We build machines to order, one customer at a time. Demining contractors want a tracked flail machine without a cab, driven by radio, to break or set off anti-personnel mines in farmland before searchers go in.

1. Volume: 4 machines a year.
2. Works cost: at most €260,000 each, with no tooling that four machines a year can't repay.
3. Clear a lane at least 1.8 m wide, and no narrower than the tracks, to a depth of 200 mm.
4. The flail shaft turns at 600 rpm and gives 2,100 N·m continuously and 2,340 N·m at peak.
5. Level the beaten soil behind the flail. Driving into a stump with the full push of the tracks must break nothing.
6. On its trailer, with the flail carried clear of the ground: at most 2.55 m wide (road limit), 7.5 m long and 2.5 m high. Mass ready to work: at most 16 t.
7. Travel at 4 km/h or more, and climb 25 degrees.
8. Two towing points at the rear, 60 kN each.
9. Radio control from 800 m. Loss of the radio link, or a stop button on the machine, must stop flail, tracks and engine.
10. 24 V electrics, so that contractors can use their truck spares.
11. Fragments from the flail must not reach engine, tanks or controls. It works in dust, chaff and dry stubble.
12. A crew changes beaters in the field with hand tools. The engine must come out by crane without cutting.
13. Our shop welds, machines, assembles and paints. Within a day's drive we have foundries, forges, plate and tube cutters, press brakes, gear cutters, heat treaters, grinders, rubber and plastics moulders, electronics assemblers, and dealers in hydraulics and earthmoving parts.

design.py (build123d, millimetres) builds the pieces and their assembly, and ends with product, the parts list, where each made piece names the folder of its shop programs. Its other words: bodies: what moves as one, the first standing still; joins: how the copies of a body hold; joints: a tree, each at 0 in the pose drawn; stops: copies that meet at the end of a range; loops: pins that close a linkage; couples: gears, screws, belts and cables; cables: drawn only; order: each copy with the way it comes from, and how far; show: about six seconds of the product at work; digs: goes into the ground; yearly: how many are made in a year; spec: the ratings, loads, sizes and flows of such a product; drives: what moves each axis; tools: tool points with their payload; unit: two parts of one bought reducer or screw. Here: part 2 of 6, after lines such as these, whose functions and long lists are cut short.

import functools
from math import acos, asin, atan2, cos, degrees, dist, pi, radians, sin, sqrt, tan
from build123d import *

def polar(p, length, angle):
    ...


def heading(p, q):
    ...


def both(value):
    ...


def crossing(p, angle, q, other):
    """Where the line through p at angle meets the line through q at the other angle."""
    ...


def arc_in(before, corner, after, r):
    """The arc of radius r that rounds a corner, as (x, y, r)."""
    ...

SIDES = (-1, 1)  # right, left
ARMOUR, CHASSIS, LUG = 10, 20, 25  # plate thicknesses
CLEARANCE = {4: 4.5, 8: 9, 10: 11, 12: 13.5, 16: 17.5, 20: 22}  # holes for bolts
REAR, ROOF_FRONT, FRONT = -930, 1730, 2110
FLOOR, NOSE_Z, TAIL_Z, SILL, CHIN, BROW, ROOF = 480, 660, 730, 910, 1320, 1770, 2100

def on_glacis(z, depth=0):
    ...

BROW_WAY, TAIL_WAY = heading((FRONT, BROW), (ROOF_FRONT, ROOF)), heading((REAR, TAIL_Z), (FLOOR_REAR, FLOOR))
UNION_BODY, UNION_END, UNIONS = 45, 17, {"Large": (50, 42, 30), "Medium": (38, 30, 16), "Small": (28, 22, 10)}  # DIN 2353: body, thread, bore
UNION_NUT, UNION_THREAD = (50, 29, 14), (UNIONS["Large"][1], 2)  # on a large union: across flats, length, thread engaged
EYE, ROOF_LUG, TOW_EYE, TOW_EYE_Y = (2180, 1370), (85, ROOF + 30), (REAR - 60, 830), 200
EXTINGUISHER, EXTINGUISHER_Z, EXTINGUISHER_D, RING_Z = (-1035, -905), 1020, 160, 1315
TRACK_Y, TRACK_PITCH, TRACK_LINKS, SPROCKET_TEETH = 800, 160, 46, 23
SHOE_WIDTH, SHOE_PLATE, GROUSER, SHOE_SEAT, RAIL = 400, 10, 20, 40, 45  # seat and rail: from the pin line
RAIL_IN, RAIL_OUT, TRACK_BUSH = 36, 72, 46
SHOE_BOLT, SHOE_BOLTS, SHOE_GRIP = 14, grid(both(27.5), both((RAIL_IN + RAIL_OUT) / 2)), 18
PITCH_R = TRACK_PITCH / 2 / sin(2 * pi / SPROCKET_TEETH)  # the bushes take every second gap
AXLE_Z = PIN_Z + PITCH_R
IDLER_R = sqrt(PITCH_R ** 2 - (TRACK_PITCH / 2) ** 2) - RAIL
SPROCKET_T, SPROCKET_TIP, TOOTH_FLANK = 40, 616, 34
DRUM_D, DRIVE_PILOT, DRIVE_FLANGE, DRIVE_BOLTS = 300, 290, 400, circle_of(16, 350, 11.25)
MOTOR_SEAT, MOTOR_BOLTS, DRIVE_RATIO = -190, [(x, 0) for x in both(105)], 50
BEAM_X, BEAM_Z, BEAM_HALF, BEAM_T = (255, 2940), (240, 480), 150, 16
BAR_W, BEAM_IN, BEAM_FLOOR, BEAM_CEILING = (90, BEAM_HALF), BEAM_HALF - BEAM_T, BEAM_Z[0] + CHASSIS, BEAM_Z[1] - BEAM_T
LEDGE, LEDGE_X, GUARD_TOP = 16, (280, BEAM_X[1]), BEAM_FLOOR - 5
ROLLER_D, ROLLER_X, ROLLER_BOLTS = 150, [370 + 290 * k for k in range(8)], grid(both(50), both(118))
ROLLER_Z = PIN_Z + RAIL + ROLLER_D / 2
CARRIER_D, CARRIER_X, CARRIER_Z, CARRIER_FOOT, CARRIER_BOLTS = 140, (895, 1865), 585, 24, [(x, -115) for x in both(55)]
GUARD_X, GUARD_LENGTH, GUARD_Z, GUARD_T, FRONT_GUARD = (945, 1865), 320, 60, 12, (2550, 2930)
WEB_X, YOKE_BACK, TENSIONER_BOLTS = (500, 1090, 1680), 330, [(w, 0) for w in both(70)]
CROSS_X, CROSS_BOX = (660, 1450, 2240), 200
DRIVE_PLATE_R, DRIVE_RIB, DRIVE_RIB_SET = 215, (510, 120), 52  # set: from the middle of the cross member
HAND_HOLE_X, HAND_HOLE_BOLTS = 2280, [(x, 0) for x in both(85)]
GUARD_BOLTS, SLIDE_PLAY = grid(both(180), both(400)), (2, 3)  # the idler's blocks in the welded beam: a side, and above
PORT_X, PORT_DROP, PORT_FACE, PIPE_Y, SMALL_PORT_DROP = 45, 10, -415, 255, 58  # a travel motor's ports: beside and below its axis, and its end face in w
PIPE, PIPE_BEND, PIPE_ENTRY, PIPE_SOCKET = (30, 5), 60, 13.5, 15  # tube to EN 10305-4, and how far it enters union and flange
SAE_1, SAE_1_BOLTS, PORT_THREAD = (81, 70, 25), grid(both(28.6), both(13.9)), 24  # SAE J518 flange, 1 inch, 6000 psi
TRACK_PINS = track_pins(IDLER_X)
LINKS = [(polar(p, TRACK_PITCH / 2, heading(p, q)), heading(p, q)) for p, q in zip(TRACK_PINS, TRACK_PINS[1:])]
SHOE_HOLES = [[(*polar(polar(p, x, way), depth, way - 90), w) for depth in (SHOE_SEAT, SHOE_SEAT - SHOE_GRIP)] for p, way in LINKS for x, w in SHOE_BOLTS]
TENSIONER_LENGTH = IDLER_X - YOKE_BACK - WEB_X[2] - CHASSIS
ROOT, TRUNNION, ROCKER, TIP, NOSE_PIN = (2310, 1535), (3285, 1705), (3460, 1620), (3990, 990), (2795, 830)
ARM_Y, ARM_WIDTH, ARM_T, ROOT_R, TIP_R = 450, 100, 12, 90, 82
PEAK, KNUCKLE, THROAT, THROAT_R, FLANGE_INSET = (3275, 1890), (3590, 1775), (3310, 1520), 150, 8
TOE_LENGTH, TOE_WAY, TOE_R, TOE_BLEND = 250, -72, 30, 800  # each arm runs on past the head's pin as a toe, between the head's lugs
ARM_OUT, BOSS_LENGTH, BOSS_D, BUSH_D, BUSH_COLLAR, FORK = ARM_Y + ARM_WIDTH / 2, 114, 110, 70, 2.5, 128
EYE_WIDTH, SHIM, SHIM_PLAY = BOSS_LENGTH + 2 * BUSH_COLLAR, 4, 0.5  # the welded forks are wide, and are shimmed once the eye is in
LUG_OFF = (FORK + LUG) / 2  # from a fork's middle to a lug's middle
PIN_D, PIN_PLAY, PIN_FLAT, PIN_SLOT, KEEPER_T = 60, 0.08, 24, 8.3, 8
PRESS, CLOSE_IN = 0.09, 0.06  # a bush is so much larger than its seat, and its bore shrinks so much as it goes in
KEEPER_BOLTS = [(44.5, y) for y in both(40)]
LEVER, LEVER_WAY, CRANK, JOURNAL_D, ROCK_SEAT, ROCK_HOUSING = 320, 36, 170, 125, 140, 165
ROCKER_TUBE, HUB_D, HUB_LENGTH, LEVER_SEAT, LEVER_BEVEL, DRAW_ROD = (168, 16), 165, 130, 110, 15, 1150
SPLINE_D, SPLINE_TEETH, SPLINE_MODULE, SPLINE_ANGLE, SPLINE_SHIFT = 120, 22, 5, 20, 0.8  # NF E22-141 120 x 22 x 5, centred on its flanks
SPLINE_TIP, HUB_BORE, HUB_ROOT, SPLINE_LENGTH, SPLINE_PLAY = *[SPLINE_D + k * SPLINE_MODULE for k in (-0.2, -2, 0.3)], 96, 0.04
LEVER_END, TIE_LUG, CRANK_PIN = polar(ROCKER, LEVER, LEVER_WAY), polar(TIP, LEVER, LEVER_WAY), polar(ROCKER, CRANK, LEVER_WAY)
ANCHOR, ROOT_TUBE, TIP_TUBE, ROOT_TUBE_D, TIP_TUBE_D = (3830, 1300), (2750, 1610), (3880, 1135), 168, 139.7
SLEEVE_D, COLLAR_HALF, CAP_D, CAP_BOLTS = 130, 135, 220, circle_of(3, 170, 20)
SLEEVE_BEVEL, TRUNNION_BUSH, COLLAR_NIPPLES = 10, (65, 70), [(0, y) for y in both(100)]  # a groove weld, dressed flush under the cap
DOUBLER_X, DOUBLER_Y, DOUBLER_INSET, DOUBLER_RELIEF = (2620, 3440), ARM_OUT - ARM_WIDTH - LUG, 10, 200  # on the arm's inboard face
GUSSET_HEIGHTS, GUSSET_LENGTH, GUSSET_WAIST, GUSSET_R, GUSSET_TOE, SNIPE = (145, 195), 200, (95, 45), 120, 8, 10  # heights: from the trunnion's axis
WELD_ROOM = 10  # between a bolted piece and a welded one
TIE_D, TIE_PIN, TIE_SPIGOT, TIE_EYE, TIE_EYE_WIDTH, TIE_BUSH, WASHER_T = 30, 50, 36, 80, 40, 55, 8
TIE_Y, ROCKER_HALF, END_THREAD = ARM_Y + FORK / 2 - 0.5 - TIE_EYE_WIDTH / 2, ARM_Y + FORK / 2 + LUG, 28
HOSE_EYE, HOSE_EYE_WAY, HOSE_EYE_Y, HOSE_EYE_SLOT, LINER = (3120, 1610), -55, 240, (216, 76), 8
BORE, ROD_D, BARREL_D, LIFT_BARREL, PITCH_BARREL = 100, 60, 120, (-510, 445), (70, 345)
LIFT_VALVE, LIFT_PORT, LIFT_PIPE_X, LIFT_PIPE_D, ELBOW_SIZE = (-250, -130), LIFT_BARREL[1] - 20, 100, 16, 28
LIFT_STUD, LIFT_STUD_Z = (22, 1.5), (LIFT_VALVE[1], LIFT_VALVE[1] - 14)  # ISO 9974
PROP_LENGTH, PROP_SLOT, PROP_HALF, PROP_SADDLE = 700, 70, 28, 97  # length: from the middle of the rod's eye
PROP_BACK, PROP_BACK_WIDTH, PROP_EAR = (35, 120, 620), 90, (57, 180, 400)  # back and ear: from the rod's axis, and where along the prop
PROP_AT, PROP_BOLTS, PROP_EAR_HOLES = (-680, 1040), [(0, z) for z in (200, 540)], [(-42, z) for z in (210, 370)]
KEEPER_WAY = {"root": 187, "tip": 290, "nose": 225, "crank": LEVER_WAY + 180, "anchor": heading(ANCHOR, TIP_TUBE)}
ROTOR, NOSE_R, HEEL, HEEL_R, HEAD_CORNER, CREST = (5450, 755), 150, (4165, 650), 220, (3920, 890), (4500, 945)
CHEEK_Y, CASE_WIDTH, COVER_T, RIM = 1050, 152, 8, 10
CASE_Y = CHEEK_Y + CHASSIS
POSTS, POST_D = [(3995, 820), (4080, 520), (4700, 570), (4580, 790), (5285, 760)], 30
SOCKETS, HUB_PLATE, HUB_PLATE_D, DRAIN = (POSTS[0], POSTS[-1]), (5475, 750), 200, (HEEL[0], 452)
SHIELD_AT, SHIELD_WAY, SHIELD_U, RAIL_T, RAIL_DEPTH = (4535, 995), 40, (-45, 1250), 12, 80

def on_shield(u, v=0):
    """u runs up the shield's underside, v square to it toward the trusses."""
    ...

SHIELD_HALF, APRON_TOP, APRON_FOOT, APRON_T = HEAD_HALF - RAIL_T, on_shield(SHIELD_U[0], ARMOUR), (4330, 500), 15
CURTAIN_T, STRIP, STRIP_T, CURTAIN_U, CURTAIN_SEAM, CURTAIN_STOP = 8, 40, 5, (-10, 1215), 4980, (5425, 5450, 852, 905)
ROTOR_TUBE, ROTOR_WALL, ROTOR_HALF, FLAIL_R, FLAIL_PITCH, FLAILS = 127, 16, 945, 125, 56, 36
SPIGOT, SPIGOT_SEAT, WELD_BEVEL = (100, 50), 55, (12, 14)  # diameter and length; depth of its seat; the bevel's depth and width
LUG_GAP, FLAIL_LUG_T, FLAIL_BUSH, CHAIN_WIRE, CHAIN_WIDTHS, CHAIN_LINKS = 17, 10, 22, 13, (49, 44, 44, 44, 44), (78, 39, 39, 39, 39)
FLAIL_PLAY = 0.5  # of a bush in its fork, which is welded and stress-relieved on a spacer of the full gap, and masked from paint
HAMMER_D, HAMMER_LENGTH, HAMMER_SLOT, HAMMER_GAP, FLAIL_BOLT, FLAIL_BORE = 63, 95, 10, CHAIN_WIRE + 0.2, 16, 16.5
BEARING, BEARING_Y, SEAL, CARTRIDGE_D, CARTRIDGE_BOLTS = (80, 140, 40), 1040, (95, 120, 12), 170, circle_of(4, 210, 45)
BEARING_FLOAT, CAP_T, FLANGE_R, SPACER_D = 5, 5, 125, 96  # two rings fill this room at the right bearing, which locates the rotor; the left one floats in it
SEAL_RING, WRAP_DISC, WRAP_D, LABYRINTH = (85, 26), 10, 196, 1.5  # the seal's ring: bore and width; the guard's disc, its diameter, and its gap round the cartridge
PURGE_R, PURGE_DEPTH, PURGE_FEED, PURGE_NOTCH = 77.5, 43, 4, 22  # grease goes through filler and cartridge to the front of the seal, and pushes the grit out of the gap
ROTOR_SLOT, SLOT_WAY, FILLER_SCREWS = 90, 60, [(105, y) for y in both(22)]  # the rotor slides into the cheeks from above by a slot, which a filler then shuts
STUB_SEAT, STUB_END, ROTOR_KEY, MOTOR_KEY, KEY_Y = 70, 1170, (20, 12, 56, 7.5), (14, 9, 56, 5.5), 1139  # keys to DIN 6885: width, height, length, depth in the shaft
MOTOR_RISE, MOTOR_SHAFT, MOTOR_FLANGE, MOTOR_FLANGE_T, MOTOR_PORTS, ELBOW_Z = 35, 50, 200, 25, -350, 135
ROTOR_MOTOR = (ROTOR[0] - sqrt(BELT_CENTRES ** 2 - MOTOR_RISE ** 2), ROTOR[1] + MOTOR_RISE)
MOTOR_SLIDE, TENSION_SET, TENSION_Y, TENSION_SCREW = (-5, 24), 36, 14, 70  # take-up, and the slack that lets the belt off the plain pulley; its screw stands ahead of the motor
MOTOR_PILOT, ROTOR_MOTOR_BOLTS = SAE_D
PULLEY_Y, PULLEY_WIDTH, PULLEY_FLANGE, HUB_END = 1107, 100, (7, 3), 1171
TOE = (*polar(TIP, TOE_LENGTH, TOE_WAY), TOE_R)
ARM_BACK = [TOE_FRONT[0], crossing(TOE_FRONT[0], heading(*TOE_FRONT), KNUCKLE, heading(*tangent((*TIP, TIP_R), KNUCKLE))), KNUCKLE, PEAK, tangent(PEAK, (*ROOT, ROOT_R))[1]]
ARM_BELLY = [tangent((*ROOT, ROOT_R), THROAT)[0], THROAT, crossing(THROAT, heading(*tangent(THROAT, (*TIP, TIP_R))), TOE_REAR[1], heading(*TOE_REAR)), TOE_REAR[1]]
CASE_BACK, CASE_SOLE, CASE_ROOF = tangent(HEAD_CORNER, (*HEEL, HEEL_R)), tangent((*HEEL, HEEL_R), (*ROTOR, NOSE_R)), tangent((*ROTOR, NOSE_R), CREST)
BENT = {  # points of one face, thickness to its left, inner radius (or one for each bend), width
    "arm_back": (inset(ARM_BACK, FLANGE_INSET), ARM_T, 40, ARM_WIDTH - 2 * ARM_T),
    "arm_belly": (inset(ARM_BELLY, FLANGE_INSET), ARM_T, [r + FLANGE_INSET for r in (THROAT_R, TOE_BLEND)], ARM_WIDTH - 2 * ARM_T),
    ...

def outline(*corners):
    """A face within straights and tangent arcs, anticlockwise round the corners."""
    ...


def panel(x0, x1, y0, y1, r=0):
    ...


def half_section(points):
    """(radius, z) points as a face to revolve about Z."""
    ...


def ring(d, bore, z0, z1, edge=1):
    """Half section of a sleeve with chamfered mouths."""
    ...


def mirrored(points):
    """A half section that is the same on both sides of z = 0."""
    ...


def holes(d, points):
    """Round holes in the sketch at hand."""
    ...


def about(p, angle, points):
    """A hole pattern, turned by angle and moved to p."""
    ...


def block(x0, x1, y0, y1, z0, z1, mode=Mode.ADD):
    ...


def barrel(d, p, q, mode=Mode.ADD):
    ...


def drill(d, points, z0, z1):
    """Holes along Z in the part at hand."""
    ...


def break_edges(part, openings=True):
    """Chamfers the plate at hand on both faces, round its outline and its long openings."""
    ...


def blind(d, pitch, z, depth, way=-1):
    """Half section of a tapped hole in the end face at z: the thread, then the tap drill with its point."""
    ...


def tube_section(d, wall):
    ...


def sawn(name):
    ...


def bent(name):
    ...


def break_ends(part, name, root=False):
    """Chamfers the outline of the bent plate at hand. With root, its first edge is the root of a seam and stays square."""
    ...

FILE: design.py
def make_boom_bracket():
    with BuildPart() as part:
        with BuildSketch():
            add(outline((FRONT, 1345), (*ROOT, 96), (FRONT, 1735)))
            holes(PIN_D, [ROOT])
            holes(12, about(ROOT, KEEPER_WAY["root"], KEEPER_BOLTS))
        extrude(amount=LUG)
        break_edges(part)
    return part.part


def make_nose_lug():
    with BuildPart() as part:
        with BuildSketch():
            add(outline(on_glacis(665), (*NOSE_PIN, 60), on_glacis(785)))
            holes(PIN_D, [NOSE_PIN])
            holes(12, about(NOSE_PIN, KEEPER_WAY["nose"], KEEPER_BOLTS))
        extrude(amount=LUG)
        break_edges(part)
    return part.part


def make_lifting_eye():
    with BuildPart() as part:
        with BuildSketch():
            add(outline((FRONT, CHIN), on_glacis(1255), (*EYE, 62), (FRONT, 1432)))
            holes(40, [EYE])
        extrude(amount=CHASSIS)
    return part.part


def make_lashing_lug():
    centre = (FRONT + 28, BROW - 25)
    with BuildPart() as part:
        with BuildSketch():
            add(outline((FRONT, BROW - 60), (*centre, 22), (FRONT, BROW - 8)))
            holes(20, [centre])
        extrude(amount=ARMOUR)
    return part.part


def make_roof_lug():
    with BuildPart() as part:
        with BuildSketch():
            add(outline((ROOF_LUG[0] + 65, ROOF), (*ROOF_LUG, 28), (ROOF_LUG[0] - 65, ROOF)))
            holes(22, [ROOF_LUG])
        extrude(amount=BEAM_T)
    return part.part


def make_tow_eye():
    with BuildPart() as part:
        with BuildSketch():
            add(outline((REAR, TOW_EYE[1] + 75), (*TOW_EYE, 50), (REAR, TOW_EYE[1] - 75)))
            holes(45, [TOW_EYE])
        extrude(amount=LUG)
    return part.part


def make_tow_web():
    wall, slope = REAR + ARMOUR, polar((REAR, TAIL_Z), CHASSIS, TAIL_WAY + 90)
    corner = crossing(slope, TAIL_WAY, (wall, 0), 90)
    with BuildPart() as part:  # takes a tow eye's pull through the armour into the tail plate
        extrude(outline(corner, polar(corner, 350, TAIL_WAY), (wall + 30, SILL), (wall, SILL)), CHASSIS)
    return part.part


def extinguisher_plate(bore):
    with BuildPart() as part:
        with BuildSketch():
            add(outline((REAR - EXTINGUISHER[0], 70), (0, 0, EXTINGUISHER_D / 2 + 10), (REAR - EXTINGUISHER[0], -70)))
            holes(bore, [(0, 0)])
        extrude(amount=STRIP_T)
    return part.part


def make_extinguisher_shelf():
    return extinguisher_plate(40)


def make_extinguisher_ring():
    return extinguisher_plate(EXTINGUISHER_D + 1)


# ---------------------------------------------------------------- undercarriage pieces
def make_cross_member():
    return sawn("cross_member")


def make_beam_side():
    with BuildPart() as part:
        extrude(panel(*BEAM_X, BEAM_FLOOR, BEAM_CEILING), BEAM_T)
    return part.part


def make_beam_ledge():
    with BuildPart() as part:
        block(*both(LEDGE / 2), *both(LEDGE / 2), *LEDGE_X)
    return part.part


def make_beam_top():
    with BuildPart() as part:
        with BuildSketch():
            add(panel(*BEAM_X, *both(BEAM_HALF)))
            add(panel(0, 330, *both(68), 20), mode=Mode.SUBTRACT)  # for the sprocket
            add(panel(2450, 3000, *both(85), 20), mode=Mode.SUBTRACT)  # for the idler, and 60 of its recoil
            holes(110, [(HAND_HOLE_X, 0)])
            holes(10, about((HAND_HOLE_X, 0), 0, HAND_HOLE_BOLTS))
            holes(16, [p for x in CARRIER_X for p in about((x, 0), 0, CARRIER_BOLTS)])
        extrude(amount=BEAM_T)
        break_edges(part)
    return part.part


def make_hand_hole_cover():
    with BuildPart() as part:  # over the tensioner's grease valve
        with BuildSketch():
            RectangleRounded(210, 140, 20)
            holes(CLEARANCE[10], HAND_HOLE_BOLTS)
        extrude(amount=STRIP_T)
    return part.part


def make_roller_bar():
    with BuildPart() as part:
        with BuildSketch():
            add(panel(*BEAM_X, *BAR_W))
            holes(16, [(x + dx, w) for x in ROLLER_X for dx, w in ROLLER_BOLTS if w > 0])
        extrude(amount=CHASSIS)
    return part.part


def make_beam_web():
    with BuildPart() as part:  # drawn in w and z
        with BuildSketch():
            add(panel(*both(BEAM_IN), BEAM_FLOOR, BEAM_CEILING))
            holes(CLEARANCE[16], about((0, AXLE_Z), 0, TENSIONER_BOLTS))
        extrude(amount=CHASSIS)
    return part.part


def make_drive_plate(seat=DRIVE_PILOT):
    end = CROSS_X[0] - CROSS_BOX / 2
    with BuildPart() as part:
        with BuildSketch():
            add(outline((0, 0, DRIVE_PLATE_R), (end, BEAM_FLOOR + 10 - AXLE_Z), (end, BEAM_Z[1] - AXLE_Z)))
            holes(seat, [(0, 0)])
            holes(CLEARANCE[16], DRIVE_BOLTS)
        extrude(amount=LUG)
        break_edges(part, openings=False)
    return part.part


def make_drive_rib():
    length, depth = DRIVE_RIB
    with BuildPart() as part:  # it keeps the track's pull from bending the drive plate
        extrude(outline((0, 0), (length, 0), (length, depth / 3), (length - depth, depth), (0, depth)), BEAM_T)
        break_edges(part)
    return part.part


def make_motor_guard():
    points, t = BENT["motor_guard"][:2]
    with BuildPart() as part:
        add(bent("motor_guard"))
        for x, y in GUARD_BOLTS:
            barrel(CLEARANCE[12], (x, FLOOR - t, y), (x, FLOOR, y), Mode.SUBTRACT)
        break_ends(part, "motor_guard")
    return part.part


def make_chain_guard():
    half = GUARD_LENGTH / 2
    with BuildPart() as part:
        extrude(outline((-half, GUARD_TOP), (40 - half, GUARD_Z + 40, 40), (half - 40, GUARD_Z + 40, 40), (half, GUARD_TOP)), GUARD_T)
    return part.part


def make_front_guard():
    x0, x1 = FRONT_GUARD
    with BuildPart() as part:  # its nose stays inside the shoes when the idler recoils
        extrude(outline((x0, GUARD_TOP), (x0 + 50, GUARD_Z + 50, 50), (x1 - 175, GUARD_Z + 175, 175), (x1, GUARD_TOP)), GUARD_T)
    return part.part


def sprocket_gap():
    """One tooth gap on the +X axis: the seat for a track bush and two straight flanks."""
    centre, seat = (PITCH_R + 0.8, 0), TRACK_BUSH / 2 + 1
    return [polar(polar(centre, seat, 90 + TOOTH_FLANK), 50, TOOTH_FLANK), (*centre, seat), polar(polar(centre, seat, -90 - TOOTH_FLANK), 50, -TOOTH_FLANK)]


def make_sprocket():
    gap = outline(*sprocket_gap())
    with BuildPart() as part:
        with BuildSketch():
            Circle(SPROCKET_TIP / 2)
            with PolarLocations(0, SPROCKET_TEETH, 180):
                add(gap, mode=Mode.SUBTRACT)
            holes(DRUM_D, [(0, 0)])
            holes(CLEARANCE[16], DRIVE_BOLTS)
        extrude(amount=SPROCKET_T)
    return part.part


def make_drive_spindle():
    r, pilot = DRIVE_FLANGE / 2, DRIVE_PILOT / 2 - 0.15
    with BuildPart() as part:
        revolve(half_section([(60, MOTOR_SEAT), (pilot - 1, MOTOR_SEAT), (pilot, MOTOR_SEAT + 1), (pilot, -BEAM_HALF), (r, -BEAM_HALF), (r, -125), (150, -125), (150, -75),
                              (100, -75), (100, 30), (115, 30), (115, 60), (25, 60), (25, -100), (60, -100)]), Axis.Z)
        drill(16, DRIVE_BOLTS, -BEAM_HALF, -125)
        drill(16, MOTOR_BOLTS, MOTOR_SEAT, MOTOR_SEAT + 30)
    return part.part


def make_drive_drum():
    r, seat = DRUM_D / 2 - 0.04, -SPROCKET_T / 2
    with BuildPart() as part:
        revolve(half_section([(100.05, -74), (r, -74), (r, -45), (DRIVE_FLANGE / 2, -45), (DRIVE_FLANGE / 2, seat), (r, seat), (r, 150), (r - 12, 170), (95, 175), (88, 205),
                              (22, 205), (22, 211), (0, 211), (0, 120.2), (40, 120.2), (40, 60.1), (115.5, 60.1), (115.5, 29.9), (100.05, 29.9)]), Axis.Z)
        drill(16, DRIVE_BOLTS, -45, seat)
        with BuildSketch(Plane.XY.offset(168)):
            with PolarLocations(118, 8):
                RegularPolygon(8, 6, major_radius=False)  # the cover's screws
        extrude(amount=12)
    return part.part


def make_sun_shaft():
    with BuildPart() as part:
        revolve(half_section([(0, -98), (24.95, -98), (24.95, 60.2), (39.5, 60.2), (39.5, 120), (0, 120)]), Axis.Z)
        with BuildSketch(Plane.XY.offset(-98)):
            RegularPolygon(14.05, 6, major_radius=False)  # the spline
        extrude(amount=43, mode=Mode.SUBTRACT)
    return part.part


TRAVEL_PORTS = [(x, PORT_DROP) for x in both(PORT_X)]
PORT_BOLTS = [p for port in TRAVEL_PORTS for p in about(port, 0, SAE_1_BOLTS)]
PIPE_RUN, PIPE_RISE = TRACK_Y + PORT_FACE - SAE_1[2] + PIPE_SOCKET - PIPE_Y, FLOOR - UNION_END + PIPE_ENTRY - AXLE_Z + PORT_DROP


def make_travel_motor():
    with BuildPart() as part:  # its Y points down
        revolve(half_section([(0, -350), (80, -350), (80, MOTOR_SEAT), (59.95, MOTOR_SEAT), (59.95, -135), (45, -105), (0, -105)]), Axis.Z)
        with BuildSketch(Plane.XY.offset(MOTOR_SEAT)):
            add(outline((*MOTOR_BOLTS[0], 20), (0, 0, 88), (*MOTOR_BOLTS[1], 20), (0, 0, 88)))
            holes(CLEARANCE[16], MOTOR_BOLTS)
        extrude(amount=-20)
        block(-86, 86, -70, 70, PORT_FACE, -350)
        drill(PIPE[0] - 2 * PIPE[1], TRAVEL_PORTS, PORT_FACE, PORT_FACE + 40)
        drill(12, PORT_BOLTS, PORT_FACE, PORT_FACE + PORT_THREAD)
        revolve(half_section([(0, -300.1), (50.1, -300.1), (50.1, -219.9), (17.55, -219.9), (17.55, -105), (0, -105)]), Axis.Z, mode=Mode.SUBTRACT)
    return part.part


def make_travel_motor_shaft():
    with BuildPart() as part:
        revolve(half_section([(0, -300), (50, -300), (50, -220), (17.5, -220), (17.5, -98), (0, -98)]), Axis.Z)
        with BuildSketch(Plane.XY.offset(-98)):
            RegularPolygon(14, 6, major_radius=False)
        extrude(amount=40)
    return part.part


def make_travel_pipe():
    with BuildPart() as part:  # along Z from its socket, then up along X; it is tacked to its flange in place, and then welded
        with BuildLine(Plane.XZ):
            FilletPolyline((0, 0), (0, PIPE_RUN), (PIPE_RISE, PIPE_RUN), radius=PIPE_BEND)
        with BuildSketch():
            add(tube_section(*PIPE))
        sweep()
    return part.part


def make_pipe_flange():
    length, width, t = SAE_1
    with BuildPart() as part:  # the O-ring in its face is not drawn
        with BuildSketch():
            RectangleRounded(length, width, 12)
            holes(PIPE[0] - 2 * PIPE[1], [(0, 0)])
            holes(CLEARANCE[12], SAE_1_BOLTS)
        extrude(amount=t)
        drill(PIPE[0] + 0.3, [(0, 0)], t - PIPE_SOCKET, t)
    return part.part


def make_union_nut():
    flats, length, engaged = UNION_NUT
    with BuildPart() as part:  # DIN 3870, drawn as one with its cutting ring
        add(hexagon(flats, length))
        drill(UNION_THREAD[0], [(0, 0)], 0, engaged + 3)
        drill(PIPE[0], [(0, 0)], 0, length)
    return part.part


def make_track_roller():
    r = ROLLER_D / 2
    with BuildPart() as part:
        revolve(half_section(mirrored([(22.55, 87), (r + 11, 87), (r + 12, 78), (r, RAIL_OUT + 2), (r, RAIL_IN - 6), (r - 14, 20)])), Axis.Z)
    return part.part


def make_roller_axle():
    top = BEAM_Z[0] - ROLLER_Z
    with BuildPart() as part:  # X along the track, Z up
        barrel(45, (0, -148, 0), (0, 148, 0))
        for s in SIDES:
            barrel(66, (0, s * 87.2, 0), (0, s * 146, 0))
            block(-33, 33, s * 90, s * 146, 0, top)
            block(-68, 68, s * 90, s * 146, top - 25, top)
        drill(CLEARANCE[16], ROLLER_BOLTS, 0, top)
    return part.part


def make_carrier_roller():
    r = CARRIER_D / 2
    with BuildPart() as part:
        revolve(half_section([(20.05, -80), (r - 5, -80), (r, -75), (r, -RAIL_IN + 3), (r + 12, -25), (r + 12, 25), (r, RAIL_IN - 3), (r, 75), (r - 6, 82), (45, 82), (42, 92),
                              (0, 92), (0, 60.1), (28.1, 60.1), (28.1, 44.9), (20.05, 44.9)]), Axis.Z)
    return part.part


def make_carrier_stand():
    foot = BEAM_Z[1] - CARRIER_Z
    with BuildPart() as part:  # X along the track, Y outward, Z up
        barrel(40, (0, -140, 0), (0, 45, 0))
        barrel(56, (0, 45, 0), (0, 60, 0))
        barrel(70, (0, -145, 0), (0, -85, 0))
        block(-35, 35, -145, -85, foot, 0)
        block(-75, 75, -145, -85, foot, foot + CARRIER_FOOT)
        drill(CLEARANCE[16], CARRIER_BOLTS, foot, foot + CARRIER_FOOT)
    return part.part


def make_idler():
    with BuildPart() as part:
        revolve(half_section(mirrored([(30.05, RAIL_OUT), (65, RAIL_OUT), (80, 35), (IDLER_R - 40, 35), (IDLER_R - 25, RAIL_OUT), (IDLER_R - 0.02, RAIL_OUT),
                                       (IDLER_R - 0.02, RAIL_IN - 0.1), (IDLER_R + 12, RAIL_IN - 0.1), (IDLER_R + 22, RAIL_IN - 8)])), Axis.Z)
    return part.part


def make_idler_yoke():
    with BuildPart() as part:  # X along the track, Z up
        for s in SIDES:
            block(-90, 90, s * 92, s * (BEAM_IN - SLIDE_PLAY[0]), BEAM_FLOOR - AXLE_Z, BEAM_CEILING - AXLE_Z - SLIDE_PLAY[1])
        corners = part.edges().filter_by(Axis.X).group_by(Axis.Y)
        chamfer(corners[0] + corners[-1], 10)  # they clear the beam's inner welds
        barrel(60, (0, -100, 0), (0, 100, 0))
        for s in SIDES:
            barrel(110, (0, s * (RAIL_OUT + 0.2), 0), (0, s * 100, 0))
            block(-YOKE_BACK, -90, s * 92, s * 120, -45, 45)
        block(-YOKE_BACK, 35 - YOKE_BACK, -120, 120, -55, 55)
        for w, _ in TENSIONER_BOLTS:
            barrel(16, (-YOKE_BACK, w, 0), (35 - YOKE_BACK, w, 0), Mode.SUBTRACT)
    return part.part


def make_track_tensioner():
    with BuildPart() as part:  # recoil spring and grease cylinder
        revolve(half_section([(0, 0), (84, 0), (84, 30), (25, 30), (25, 440), (84, 440), (84, 465), (45, 465), (45, 640), (30, 640), (30, TENSIONER_LENGTH),
                              (0, TENSIONER_LENGTH)]), Axis.Z)
        barrel(150, (0, 0, 30), (0, 0, 440))
        with Locations(*[(0, 0, 55 + 45 * k) for k in range(9)]):
            Torus(66, 16)  # the coils
        block(-95, 95, -45, 45, TENSIONER_LENGTH - 20, TENSIONER_LENGTH)
        barrel(16, (0, 40, 580), (0, 70, 580))
        drill(16, TENSIONER_BOLTS, 0, 28)
        drill(CLEARANCE[16], TENSIONER_BOLTS, TENSIONER_LENGTH - 20, TENSIONER_LENGTH)
    return part.part


def make_track_chain():
    half = TRACK_PITCH / 2
    link = outline((-half, RAIL), (-half, -10), (-50, -SHOE_SEAT), (50, -SHOE_SEAT), (half, -10), (half, RAIL))
    with BuildPart() as part:
        with BuildSketch(Plane.XY.offset(RAIL_IN)):
            with Locations(*[Location((*p, 0), (0, 0, way)) for p, way in LINKS]):
                add(link)
            with Locations(*TRACK_PINS[:-1]):
                Circle(33)
            with Locations(*[Location((*p, 0), (0, 0, way)) for p, way in LINKS]):
                with Locations(*[(x, SHOE_GRIP + 18 - SHOE_SEAT) for x in both(22)]):
                    Rectangle(30, 36, mode=Mode.SUBTRACT)  # windows behind the shoe bolts
        extrude(amount=RAIL_OUT - RAIL_IN)
        with Locations(*[(*p, RAIL_OUT) for p in TRACK_PINS[:-1]]):
            Cylinder(20, 14)
        mirror(about=Plane.XY)
        with Locations(*TRACK_PINS[:-1]):
            Cylinder(TRACK_BUSH / 2, 2 * RAIL_IN)
        with Locations(*[Plane(p, z_dir=Vector(q) - Vector(p)).location for p, q in SHOE_HOLES]):
            Cylinder(SHOE_BOLT / 2, 2 * SHOE_GRIP + 2, mode=Mode.SUBTRACT)
    return part.part


def make_track_shoe():
    with BuildPart() as part:  # X along the link, Z toward the ground
        with BuildSketch(Plane.XZ):
            add(panel(*both(TRACK_PITCH / 2 - 1), 0, SHOE_PLATE))
            with Locations(*[(x, SHOE_PLATE) for x in (-55, 0, 55)]):
                Trapezoid(20, GROUSER, 80, align=(Align.CENTER, Align.MIN))
        extrude(amount=SHOE_WIDTH / 2, both=True)
        with BuildSketch(Plane.XY.offset(SHOE_PLATE)):
            with Locations(*SHOE_BOLTS):
                RegularPolygon(11, 6, major_radius=False, rotation=30)  # its four bolts are drawn with it
        extrude(amount=10)
        for x, y in SHOE_BOLTS:
            barrel(SHOE_BOLT, (x, y, 0), (x, y, -SHOE_GRIP))
    return part.part


# ---------------------------------------------------------------- boom pieces
ARM = [(*ROOT, ROOT_R), arc_in(*ARM_BELLY[:3], THROAT_R), arc_in(*ARM_BELLY[1:], TOE_BLEND), TOE, (*TIP, TIP_R), arc_in(*ARM_BACK[1:4], 30), arc_in(*ARM_BACK[2:], 30)]


def arm_plate(tapped):
    with BuildPart() as part:
        with BuildSketch():
            add(outline(*ARM))
            holes(BOSS_D + 0.4, [ROOT, TIP])
            holes(SLEEVE_D + 0.4, [TRUNNION])
            holes(ROCK_HOUSING + 0.4, [ROCKER])
            if tapped:
                holes(12, about(TRUNNION, 0, CAP_BOLTS))
        extrude(amount=ARM_T)
        break_edges(part)
    return part.part


def make_arm_outer_plate():
    return arm_plate(True)


def make_arm_inner_plate():
    return arm_plate(False)


def make_arm_doubler():
    with BuildPart() as part:  # it carries the trunnion sleeve's moment out to the arm's flanges and back to the root tube
        with BuildSketch():
            add(outline(*[(x, z, r - DOUBLER_INSET) for x, z, r in ARM]))
            add(panel(*DOUBLER_X, 0, ROOF), mode=Mode.INTERSECT)
            holes(SLEEVE_D + 0.4, [TRUNNION])
            holes(DOUBLER_RELIEF, [ROCKER])
        extrude(amount=LUG)
        break_edges(part, openings=False)
    return part.part


def gusset(height):
    """Between sleeve and doubler, in the plane of the ram's push. Its toes run out softly."""
    r = SLEEVE_D / 2
    toes = (height, GUSSET_TOE), (r + GUSSET_TOE, GUSSET_LENGTH)
    with BuildPart() as part:
        extrude(outline((r + SNIPE, 0), (height, 0), toes[0], arc_in(toes[0], GUSSET_WAIST, toes[1], GUSSET_R), toes[1], (r, GUSSET_LENGTH), (r, SNIPE)), LUG)
    return part.part


def make_upper_gusset():
    return gusset(GUSSET_HEIGHTS[0])


def make_lower_gusset():
    return gusset(GUSSET_HEIGHTS[1])


def make_arm_back():
    return bent("arm_back")


def make_arm_belly():
    return bent("arm_belly")


def make_root_tube():
    return sawn("root_tube")


def make_tip_tube():
    return sawn("tip_tube")


def make_hose_eye():
    with BuildPart() as part:  # it leads the hoses along the arm
        with BuildSketch():
            add(outline((DOUBLER_Y, -50), (DOUBLER_Y, 50), (HOSE_EYE_Y - (HOSE_EYE_SLOT[0] - HOSE_EYE_SLOT[1]) / 2, 0, 50)))
            with Locations((HOSE_EYE_Y, 0)):
                SlotOverall(*HOSE_EYE_SLOT, mode=Mode.SUBTRACT)
        extrude(amount=ARMOUR)
    return part.part


def make_hose_liner():
    with BuildPart() as part:  # it keeps the hoses off the eye's cut edge
        with BuildSketch():
            SlotOverall(*[size - 0.1 for size in HOSE_EYE_SLOT])
            SlotOverall(*[size - 2 * LINER for size in HOSE_EYE_SLOT], mode=Mode.SUBTRACT)
        extrude(amount=CURTAIN_T)
    return part.part


def bush(d, bore, length, collar):
    """Half section of a flanged bronze bush that is pressed in from z = 0."""
    r, i = (d + PRESS) / 2, (bore + CLOSE_IN) / 2
    return [(i + 0.5, -length), (r - 1, -length), (r, 2 - length), (r, 0), (collar / 2, 0), (collar / 2, BUSH_COLLAR - 0.5), (collar / 2 - 0.5, BUSH_COLLAR),
            (i + 1, BUSH_COLLAR), (i, BUSH_COLLAR - 1), (i, 0.5 - length)]


PIN_R, PIN_SPAN, SLEEVE_LENGTH = (PIN_D - PIN_PLAY) / 2, FORK + 2 * LUG, ARM_OUT - COLLAR_HALF - SHIM - SHIM_PLAY
TRUNNION_PIN_LENGTH, TIE_GRIP, BEARING_END = ARM_OUT - COLLAR_HALF + TRUNNION_BUSH[1], TIE_EYE_WIDTH + 1, BEARING_Y + BEARING[2]
TIE_R, TIE_SPIGOT_R, SHORT = TIE_PIN / 2 - 0.025, TIE_SPIGOT / 2 - 0.08, 1  # a shaft ends short of its hub, so that its end bolt clamps
SPIGOT_R, SEAL_Y, FLANGE_Y = SPIGOT[0] / 2 - 0.025, BEARING_Y - BEARING_FLOAT - SEAL[2] - 2, BEARING_END + BEARING_FLOAT
RING_Y, JOURNAL_R, HUB_FACE, LEVER_FACE = BEARING_Y - SEAL_RING[1], (JOURNAL_D - PIN_PLAY) / 2, ARM_Y - FORK / 2, ARM_Y + FORK / 2
WRAP_Y, WRAP_IN, RING_END, PURGE_Y = (RING_Y - WRAP_DISC, CHEEK_Y - BEARING_FLOAT - 2), CARTRIDGE_D / 2 + LABYRINTH, BEARING_Y - 0.5, CHEEK_Y + CHASSIS / 2
SPLINE_Y = (HUB_FACE - HUB_LENGTH + 2, HUB_FACE - HUB_LENGTH + 2 + SPLINE_LENGTH)
SPLINE_ROOT = SPLINE_MODULE * (SPLINE_TEETH / 2 + SPLINE_SHIFT - 1.25)  # a gear hob cuts deeper than the standard asks
SPLINE_RELIEF = SPLINE_ROOT - 0.6  # the hob runs out here
RING_R, RACE_R, STUB_R = SEAL_RING[0] / 2 + 0.01, BEARING[0] / 2 + 0.01, STUB_SEAT / 2 - 0.025  # ground: m5 under the seal's ring and the bearing, f6 under the pulley
BUSH_HALF = (LUG_GAP - FLAIL_PLAY) / 2
TURNED = {  # half sections, anticlockwise from the bore's lower end; the rotor's pieces and the rocker's journal count z from the machine's middle
    "pivot_boss": ring(BOSS_D, BUSH_D, *both(BOSS_LENGTH / 2)),
    "pivot_bush": bush(BUSH_D, PIN_D, 45, 90),
    "pivot_pin": [(0, -PIN_SPAN - 4), (PIN_R - 2, -PIN_SPAN - 4), (PIN_R, -PIN_SPAN), (PIN_R, 17), (PIN_R - 1, 18), (0, 18)],
    "trunnion_sleeve": [(PIN_D / 2 + 1, -SLEEVE_LENGTH), (SLEEVE_D / 2 - 1, -SLEEVE_LENGTH), (SLEEVE_D / 2, 1 - SLEEVE_LENGTH), (SLEEVE_D / 2, -SLEEVE_BEVEL),
                        (SLEEVE_D / 2 - SLEEVE_BEVEL, 0), (34, 0), (33, -1), (33, 187 - SLEEVE_LENGTH), (PIN_D / 2, 180 - SLEEVE_LENGTH), (PIN_D / 2, 1 - SLEEVE_LENGTH)],
    "trunnion_pin": [(0, -TRUNNION_PIN_LENGTH), (PIN_R - 2, -TRUNNION_PIN_LENGTH), (PIN_R, 3 - TRUNNION_PIN_LENGTH), (PIN_R, -1), (PIN_R - 1, 0), (0, 0)],
    "rocker_housing": ring(ROCK_HOUSING, ROCK_SEAT, *both(BOSS_LENGTH / 2)),
    "rocker_bush": bush(ROCK_SEAT, JOURNAL_D, 90, 156),
    "rocker_journal": [(CLEARANCE[16] / 2, SPLINE_Y[0]), (SPLINE_ROOT, SPLINE_Y[0]), (SPLINE_TIP / 2, SPLINE_Y[0] + 3), (SPLINE_TIP / 2, SPLINE_Y[1]), (SPLINE_RELIEF, SPLINE_Y[1]),
                       (SPLINE_RELIEF, HUB_FACE), (JOURNAL_R - 1, HUB_FACE), (JOURNAL_R, HUB_FACE + 2), (JOURNAL_R, LEVER_FACE - 0.5), (JOURNAL_R - 0.5, LEVER_FACE),
                       (LEVER_SEAT / 2, LEVER_FACE), (LEVER_SEAT / 2, ROCKER_HALF - LEVER_BEVEL), (LEVER_SEAT / 2 - LEVER_BEVEL, ROCKER_HALF),
                       (CLEARANCE[16] / 2, ROCKER_HALF)],
    "rocker_hub": [(HUB_BORE / 2, -HUB_LENGTH), (HUB_D / 2 - 12, -HUB_LENGTH), (HUB_D / 2, 12 - HUB_LENGTH), (HUB_D / 2, -1), (HUB_D / 2 - 1, 0), (HUB_BORE / 2, 0)],
    "tie_eye": ring(TIE_EYE, TIE_BUSH, *both(TIE_EYE_WIDTH / 2), 0.5),
    "tie_pin": [(0, -TIE_GRIP - 8), (31, -TIE_GRIP - 8), (32, -TIE_GRIP - 7), (32, -TIE_GRIP), (TIE_R, -TIE_GRIP), (TIE_R, -0.5), (TIE_R - 0.5, 0), (TIE_SPIGOT_R, 0),
                (TIE_SPIGOT_R, LUG - SHORT - 1), (TIE_SPIGOT_R - 1, LUG - SHORT), (0, LUG - SHORT)],
    "cover_post": [(0, 0), (POST_D / 2 - 1, 0), (POST_D / 2, 1), (POST_D / 2, CASE_WIDTH - 1), (POST_D / 2 - 1, CASE_WIDTH), (0, CASE_WIDTH)],

    "rotor_stub": [(0, ROTOR_HALF - SPIGOT[1]), (SPIGOT_R - 2, ROTOR_HALF - SPIGOT[1]), (SPIGOT_R, ROTOR_HALF - SPIGOT[1] + 2), (SPIGOT_R, ROTOR_HALF),
                   (ROTOR_TUBE / 2 - WELD_BEVEL[0], ROTOR_HALF), (ROTOR_TUBE / 2, ROTOR_HALF + WELD_BEVEL[1]), (ROTOR_TUBE / 2, WRAP_Y[0] - 1), (ROTOR_TUBE / 2 - 1, WRAP_Y[0]),
                   (RING_R, WRAP_Y[0]), (RING_R, RING_END - 1), (SEAL_RING[0] / 2 - 1, RING_END), (RACE_R, RING_END),
                   (RACE_R, BEARING_END - 2), (BEARING[0] / 2 - 1, BEARING_END - 1), (STUB_R, BEARING_END - 1), (STUB_R, STUB_END - 1), (STUB_SEAT / 2 - 1, STUB_END), (0, STUB_END)],
    "bearing_cartridge": [(SEAL[1] / 2 + 1, SEAL_Y), (CARTRIDGE_D / 2 - 1, SEAL_Y), (CARTRIDGE_D / 2 - 0.05, SEAL_Y + 1), (CARTRIDGE_D / 2 - 0.05, CASE_Y), (FLANGE_R, CASE_Y),
                          (FLANGE_R, FLANGE_Y - 1), (FLANGE_R - 1, FLANGE_Y), (BEARING[1] / 2 + 1, FLANGE_Y), (BEARING[1] / 2, FLANGE_Y - 1), (BEARING[1] / 2, BEARING_Y - BEARING_FLOAT),
                          (SEAL[1] / 2, BEARING_Y - BEARING_FLOAT), (SEAL[1] / 2, SEAL_Y + 1)],
    "wrap_guard": [(SEAL_RING[0] / 2 + 1, WRAP_Y[0]), (WRAP_D / 2 - 3, WRAP_Y[0]), (WRAP_D / 2, WRAP_Y[0] + 3), (WRAP_D / 2, WRAP_Y[1] - 1), (WRAP_D / 2 - 1, WRAP_Y[1]),
                   (WRAP_IN, WRAP_Y[1]), (WRAP_IN, RING_Y), (SEAL_RING[0] / 2 + 0.05, RING_Y), (SEAL_RING[0] / 2 + 0.05, WRAP_Y[0] + 0.95)],
    "bearing_spacer": ring(SPACER_D, STUB_SEAT + 0.2, BEARING_END, PULLEY_Y, 0.5),
    "hammer": [(0, -HAMMER_LENGTH), (HAMMER_D / 2 - 5, -HAMMER_LENGTH), (HAMMER_D / 2, 5 - HAMMER_LENGTH), (HAMMER_D / 2, 7 - HAMMER_LENGTH),
               (HAMMER_D / 2 - 5, 12 - HAMMER_LENGTH), (23, 16 - HAMMER_LENGTH), (21.5, 24 - HAMMER_LENGTH), (17, -3), (14, 0), (0, 0)],
    "flail_bush": [(FLAIL_BORE / 2, -BUSH_HALF), *ring(FLAIL_BUSH, FLAIL_BORE, *both(BUSH_HALF), 0.3)[1:5], (FLAIL_BORE / 2, BUSH_HALF)],
}
TAPPED = {  # thread, pitch, end face, depth, way
    "trunnion_pin": (16, 2, 0, END_THREAD, -1),
    "tie_pin": (16, 2, LUG - SHORT, END_THREAD, -1),
    "cover_post": (10, 1.5, CASE_WIDTH, 24, -1),
    "rotor_stub": (16, 2, STUB_END, END_THREAD, -1),
}
NIPPLE, NIPPLE_DEPTH, GREASE_CROSS, JOURNAL_GROOVE = (10, 1), 8, 5, (JOURNAL_D - 4, 6)
GREASED = {  # the nipple's x and z, the way in from it, and z of the cross hole, which lies in the middle of the bearing
    "pivot_pin": (0, 18, -1, -PIN_SPAN / 2),
    "tie_pin": (0, -TIE_GRIP - 8, 1, -TIE_GRIP / 2 - 3),
    "rocker_journal": (29, ROCKER_HALF, -1, ARM_Y + 12),
}


def turned(name):
    with BuildPart() as part:
        revolve(half_section(TURNED[name]), Axis.Z)
        if name in TAPPED:
            revolve(half_section(blind(*TAPPED[name])), Axis.Z, mode=Mode.SUBTRACT)
        if name in GREASED:
            x, face, way, cross = GREASED[name]
            core, end = (NIPPLE[0] - NIPPLE[1]) / 2, cross + way * GREASE_CROSS / 2
            with BuildSketch(Plane.XZ):
                Polygon((x, face), (x + NIPPLE[0] / 2, face), (x + NIPPLE[0] / 2, face + way * NIPPLE_DEPTH), (x + core, face + way * NIPPLE_DEPTH), (x + core, end),
                        (x, end + way * core * tan(radians(31))), align=None)
            revolve(axis=Axis((x, 0, 0), (0, 0, 1)), mode=Mode.SUBTRACT)
            barrel(GREASE_CROSS, (x, 0, cross), (JOURNAL_D, 0, cross), Mode.SUBTRACT)
    return part.part


def flat_ring(d, bore, t):
    with BuildPart() as part:
        extrude(tube_section(d, (d - bore) / 2), t)
    return part.part


def make_pin_shim():
    return flat_ring(90, PIN_D + 0.5, SHIM)


def make_rocker_shim():
    return flat_ring(156, JOURNAL_D + 0.5, SHIM)


def make_pivot_boss():
    return turned("pivot_boss")


def make_pivot_bush():
    return turned("pivot_bush")


def make_pivot_pin():
    with BuildPart() as part:
        add(turned("pivot_pin"))
        block(PIN_FLAT, PIN_D, *both(PIN_D), 0, PIN_SLOT, Mode.SUBTRACT)  # the keeper lies in this slot, so the pin neither walks nor turns in its fork
    return part.part


def make_pin_keeper():
    with BuildPart() as part:
        with BuildSketch():
            add(panel(PIN_FLAT + 0.2, 64.5, -58, 58, 5))
            holes(CLEARANCE[12], KEEPER_BOLTS)
        extrude(amount=KEEPER_T)
    return part.part


def make_trunnion_sleeve():
    return turned("trunnion_sleeve")


def make_trunnion_pin():
    return turned("trunnion_pin")


def make_trunnion_bush():
    d, length = TRUNNION_BUSH
    with BuildPart() as part:  # ISO 3547, with its grease hole toward +X
        extrude(tube_section(d, (d - PIN_D) / 2), -length)
        barrel(6, (0, 0, -length / 2), (d, 0, -length / 2), Mode.SUBTRACT)
    return part.part


def make_trunnion_cap():
    with BuildPart() as part:
        with BuildSketch():
            Circle(CAP_D / 2)
            holes(ROCK_HOUSING + 2 * WELD_ROOM, [(ROCKER[0] - TRUNNION[0], ROCKER[1] - TRUNNION[1])])  # it clears the weld of the rocker's housing
            holes(CLEARANCE[16], [(0, 0)])
            holes(CLEARANCE[12], CAP_BOLTS)
        extrude(amount=BEAM_T)
    return part.part


def make_rocker_housing():
    return turned("rocker_housing")


def make_rocker_bush():
    return turned("rocker_bush")


def spline_flank(r, play):
    """The point at radius r on the flank of the spline's gap that lies on the +X axis."""
    angle = radians(SPLINE_ANGLE)
    roll = acos(SPLINE_MODULE * SPLINE_TEETH / 2 * cos(angle) / r)
    tooth = (pi / 2 + 2 * SPLINE_SHIFT * tan(angle)) / SPLINE_TEETH + tan(angle) - angle - tan(roll) + roll
    return polar((0, 0), r, degrees(pi / SPLINE_TEETH - tooth - play / r))


def spline_gaps(play=0):
    """All the gaps of the shaft's spline; play narrows each a side."""
    pitch, top = HUB_BORE / 2, HUB_ROOT / 2 + 0.5
    flank = [spline_flank(r, play) for r in (SPLINE_ROOT, (SPLINE_ROOT + pitch) / 2, pitch, (pitch + top) / 2, top)]
    other = [(x, -y) for x, y in flank]
    with BuildSketch() as gap:
        with BuildLine():
            for points in (flank[:3], flank[2:], other[:3], other[2:]):
                ThreePointArc(*points)
            Line(flank[-1], other[-1])
            Line(other[0], flank[0])
        make_face()
    with BuildSketch() as gaps:
        with PolarLocations(0, SPLINE_TEETH, 180 / SPLINE_TEETH):
            add(gap.sketch)
    return gaps.sketch


def make_rocker_journal():
    (d, width), cross, gaps = JOURNAL_GROOVE, GREASED["rocker_journal"][3], spline_gaps()
    with BuildPart() as part:  # its lever is welded on in a jig that times it to the spline
        add(turned("rocker_journal"))
        extrude(Plane.XY.offset(SPLINE_Y[0]) * gaps, SPLINE_LENGTH, dir=(0, 0, 1), mode=Mode.SUBTRACT)
        revolve(half_section([(d / 2, cross - width / 2), (JOURNAL_D, cross - width / 2), (JOURNAL_D, cross + width / 2), (d / 2, cross + width / 2)]), Axis.Z, mode=Mode.SUBTRACT)
    return part.part


def make_rocker_shaft():
    return sawn("rocker_shaft")


def make_crank():
    with BuildPart() as part:
        with BuildSketch():
            add(outline((0, 0, 100), (CRANK, 0, 60)))
            holes(ROCKER_TUBE[0] + 0.4, [(0, 0)])
            holes(PIN_D, [(CRANK, 0)])
            holes(12, about((CRANK, 0), 180, KEEPER_BOLTS))
        extrude(amount=LUG)
        break_edges(part, openings=False)
    return part.part


def make_rocker_hub():
    teeth = spline_gaps(SPLINE_PLAY)
    with BuildPart() as part:  # both are butt-welded to the shaft on a splined mandrel
        add(turned("rocker_hub"))
        with BuildSketch():
            Circle(HUB_ROOT / 2)
            add(teeth, mode=Mode.SUBTRACT)
        extrude(amount=-HUB_LENGTH, mode=Mode.SUBTRACT)
    return part.part


def make_draw_rod():
    with BuildPart() as part:  # DIN 976; it draws both journals home against the hubs
        Cylinder(8, DRAW_ROD)
    return part.part


def make_lever():
    with BuildPart() as part:
        with BuildSketch():
            Circle(74)
            add(outline((0, 0, 66), (LEVER, 0, 62)))
            holes(LEVER_SEAT + 0.4, [(0, 0)])
            holes(TIE_SPIGOT, [(LEVER, 0)])
        extrude(amount=LUG)
        break_edges(part, openings=False)
    return part.part


def washer(d):
    with BuildPart() as part:
        with BuildSketch():
            Circle(d / 2)
            holes(CLEARANCE[16], [(0, 0)])
        extrude(amount=WASHER_T)
    return part.part


def make_lever_cap():
    with BuildPart() as part:
        add(washer(160))
        drill(18, [(GREASED["rocker_journal"][0], 0)], 0, WASHER_T)  # for the grease nipple
    return part.part


def make_end_washer():
    return washer(60)


def make_rotor_washer():
    return washer(90)


def make_anchor_lug():
    with BuildPart() as part:
        with BuildSketch():
            add(outline((*TIP_TUBE, 92), (*ANCHOR, 60)))
            holes(TIP_TUBE_D + 0.4, [TIP_TUBE])
            holes(PIN_D, [ANCHOR])
            holes(12, about(ANCHOR, KEEPER_WAY["anchor"], KEEPER_BOLTS))
        extrude(amount=LUG)
        break_edges(part, openings=False)
    return part.part


TIE_LENGTH = dist(ROCKER, TIP) - TIE_EYE


def make_tie_rod():
    with BuildPart() as part:
        Cylinder(TIE_D / 2, TIE_LENGTH)
    return part.part


def make_tie_eye():
    return turned("tie_eye")


def make_tie_pin():
    return turned("tie_pin")


def make_tie_bush():
    with BuildPart() as part:  # ISO 3547
        extrude(tube_section(TIE_BUSH, (TIE_BUSH - TIE_PIN) / 2), TIE_EYE_WIDTH / 2, both=True)
    return part.part


def cylinder_eye(z):
    """A bushed cross tube on the cylinder's axis."""
    barrel(96, (0, -EYE_WIDTH / 2, z), (0, EYE_WIDTH / 2, z))
    barrel(PIN_D, (0, -FORK, z), (0, FORK, z), Mode.SUBTRACT)


def piston_rod(length):
    with BuildPart() as part:  # from its eye along +Z to the piston
        barrel(ROD_D - 0.1, (0, 0, 35), (0, 0, length))
        barrel(BORE - 0.1, (0, 0, length - 60), (0, 0, length))
        cylinder_eye(0)
    return part.part


LIFT_LENGTH, PITCH_LENGTH = dist(NOSE_PIN, TRUNNION), dist(ANCHOR, CRANK_PIN)
LIFT_STROKE, PITCH_STROKE = (-290, 270), (-50, 50)


def make_lift_barrel():
    low, high = LIFT_BARREL
    with BuildPart() as part:  # about its trunnion sockets, the cap toward +Z, the ports toward +X
        revolve(half_section([(0, low), (62, low), (66, low + 4), (66, low + 70), (BARREL_D / 2, low + 74), (BARREL_D / 2, high - 38), (67, high - 38), (67, high - 3),
                              (64, high), (0, high)]), Axis.Z)
        block(-80, 80, -COLLAR_HALF, COLLAR_HALF, -60, 60)
        block(50, 160, -45, 45, *LIFT_VALVE)  # load-holding valve
        drill(LIFT_STUD[0], [(LIFT_PIPE_X, 0)], LIFT_STUD_Z[0], LIFT_STUD_Z[1] - 4)
        barrel(22, (55, 0, LIFT_PORT), (LIFT_PIPE_X - ELBOW_SIZE / 2, 0, LIFT_PORT))
        for s in SIDES:
            barrel(TRUNNION_BUSH[0], (0, s * (COLLAR_HALF - TRUNNION_BUSH[1] - 2), 0), (0, s * COLLAR_HALF, 0), Mode.SUBTRACT)
        drill(NIPPLE[0], COLLAR_NIPPLES, 0, 60)
        barrel(ROD_D, (0, 0, low), (0, 0, 0), Mode.SUBTRACT)
        barrel(BORE, (0, 0, -60 - LIFT_STROKE[1]), (0, 0, -LIFT_STROKE[0]), Mode.SUBTRACT)
    return part.part


def make_lift_pipe():
    half, nut_length = ELBOW_SIZE / 2, 20
    with BuildPart() as part:  # steel, 16 x 2.5, with its fittings: no hose lies between the load-holding valve and the oil that carries the boom
        barrel(LIFT_PIPE_D, (LIFT_PIPE_X, 0, LIFT_VALVE[1]), (LIFT_PIPE_X, 0, LIFT_PORT))
        barrel(LIFT_STUD[0], *[(LIFT_PIPE_X, 0, z) for z in LIFT_STUD_Z])
        block(LIFT_PIPE_X - half, LIFT_PIPE_X + half, -half, half, LIFT_PORT - half, LIFT_PORT + half)
        with Locations(*[(LIFT_PIPE_X, 0, z) for z in (LIFT_VALVE[1], LIFT_PORT - half - nut_length)]):
            add(hexagon(30, nut_length))
    return part.part


def make_lift_rod():
    return piston_rod(LIFT_LENGTH)


def make_prop_leg():
    half, (back, low, high), (ear, foot, top) = PROP_HALF, PROP_BACK, PROP_EAR
    with BuildPart() as part:  # its saddle stands on the rod's eye, its flat end bears on the barrel
        with BuildSketch():
            add(outline((-half, 30), (half, 30), (half, low - 20), (back, low), (back, high), (half, high + 20), (half, PROP_LENGTH), (-half, PROP_LENGTH),
                        (-half, top + 30), (-ear, top), (-ear, foot), (-half, foot - 30)))
            holes(PROP_SADDLE, [(0, 0)])
            holes(10, PROP_EAR_HOLES)  # tapped: in use, a bolt in each leg keeps the prop on the rod
        extrude(amount=CHASSIS)
        break_edges(part)
    return part.part


def make_prop_back():
    with BuildPart() as part:  # it joins the legs, and ends short of both bearing faces
        with BuildSketch():
            add(panel(*both(PROP_BACK_WIDTH / 2), *PROP_BACK[1:]))
            holes(CLEARANCE[10], PROP_BOLTS)
        extrude(amount=ARMOUR)
        break_edges(part)
    return part.part


PITCH_PISTON = PITCH_LENGTH - 160  # from the rod's eye to the piston's far face


def make_pitch_barrel():
    low, high = PITCH_BARREL
    with BuildPart() as part:
        barrel(BARREL_D - 5, (0, 0, low), (0, 0, high))
        barrel(80, (0, 0, 0), (0, 0, low))
        block(-40, 40, -110, -50, 150, 270)  # load-holding valve
        cylinder_eye(0)
        barrel(ROD_D, (0, 0, 200), (0, 0, high), Mode.SUBTRACT)
        barrel(BORE, (0, 0, PITCH_LENGTH - PITCH_PISTON + PITCH_STROKE[0]), (0, 0, PITCH_LENGTH - PITCH_PISTON + 60 + PITCH_STROKE[1]), Mode.SUBTRACT)
    return part.part


def make_pitch_rod():
    return piston_rod(PITCH_PISTON)


# ---------------------------------------------------------------- head pieces
CASE = [HEAD_CORNER, (*HEEL, HEEL_R), (*ROTOR, NOSE_R), CREST]
APRON_WAY, HEAD_LUGS = heading(APRON_TOP, APRON_FOOT), [s * (ARM_Y + off) for s in SIDES for off in both(LUG_OFF)]


def make_head_cheek(seat=CARTRIDGE_D):
    slide = MOTOR_SLIDE[1] - MOTOR_SLIDE[0]
    with BuildPart() as part:
        with BuildSketch():
            add(outline(*CASE[:3], polar(CREST, -420, heading(*CASE_ROOF)), on_shield(260), on_shield(SHIELD_U[0]), polar(CREST, 40, heading(CREST, HEAD_CORNER))))
            holes(seat, [ROTOR])
            holes(20, [DRAIN])
            with Locations(polar(ROTOR, NOSE_R, SLOT_WAY)):
                Rectangle(2 * NOSE_R, ROTOR_SLOT, rotation=SLOT_WAY, mode=Mode.SUBTRACT)
            holes(16, about(ROTOR, SLOT_WAY, CARTRIDGE_BOLTS))
            with Locations(polar(ROTOR_MOTOR, sum(MOTOR_SLIDE) / 2, 0)):  # the motor slides back to tension the belt
                SlotCenterToCenter(slide, MOTOR_PILOT + 0.5, mode=Mode.SUBTRACT)
                with Locations(*ROTOR_MOTOR_BOLTS):
                    SlotCenterToCenter(slide, CLEARANCE[20], mode=Mode.SUBTRACT)
        extrude(amount=CHASSIS)
        break_edges(part)
    return part.part


def nipple_seat():
    with BuildPart() as part:
        revolve(half_section(blind(*NIPPLE, 0, NIPPLE_DEPTH)), Axis.Z)
    return part.part


def make_slot_filler(drilled=True):
    floor = NOSE_R - RIM
    with BuildPart() as part:  # bedded in sealant, it shuts the belt case against the soil; its grease nipple stands in a notch
        with BuildSketch():
            Circle(NOSE_R)
            add(panel(0, 2 * NOSE_R, *both(ROTOR_SLOT / 2 - 0.3)), mode=Mode.INTERSECT)
            holes(CARTRIDGE_D + 0.6, [(0, 0)])
            add(panel(floor, 2 * NOSE_R, *both(PURGE_NOTCH / 2)), mode=Mode.SUBTRACT)
            holes(10, FILLER_SCREWS)
        extrude(amount=CHASSIS)
        if drilled:
            barrel(GREASE_CROSS, (0, 0, CHASSIS / 2), (floor, 0, CHASSIS / 2), Mode.SUBTRACT)
            with Locations(Plane((floor, 0, CHASSIS / 2), z_dir=(1, 0, 0)).location):
                add(nipple_seat(), mode=Mode.SUBTRACT)
    return part.part


def make_motor_plate():
    with BuildPart() as part:  # the motor's bolts clamp the cheek between it and the motor
        with BuildSketch():
            RectangleRounded(MOTOR_FLANGE, MOTOR_FLANGE, 15)
            holes(70, [(0, 0)])
            holes(20, ROTOR_MOTOR_BOLTS)
        extrude(amount=CHASSIS)
    return part.part


def make_tension_block():
    with BuildPart() as part:  # its screw pushes the motor plate back
        with BuildSketch():
            add(panel(0, 2 * TENSION_Y + 2, *both(30)))
            holes(12, [(TENSION_Y, 0)])
        extrude(amount=CHASSIS)
    return part.part


def make_case_top():
    with BuildPart() as part:
        add(bent("case_top"))
        break_ends(part, "case_top")
    return part.part


def make_case_skid():
    return bent("case_skid")
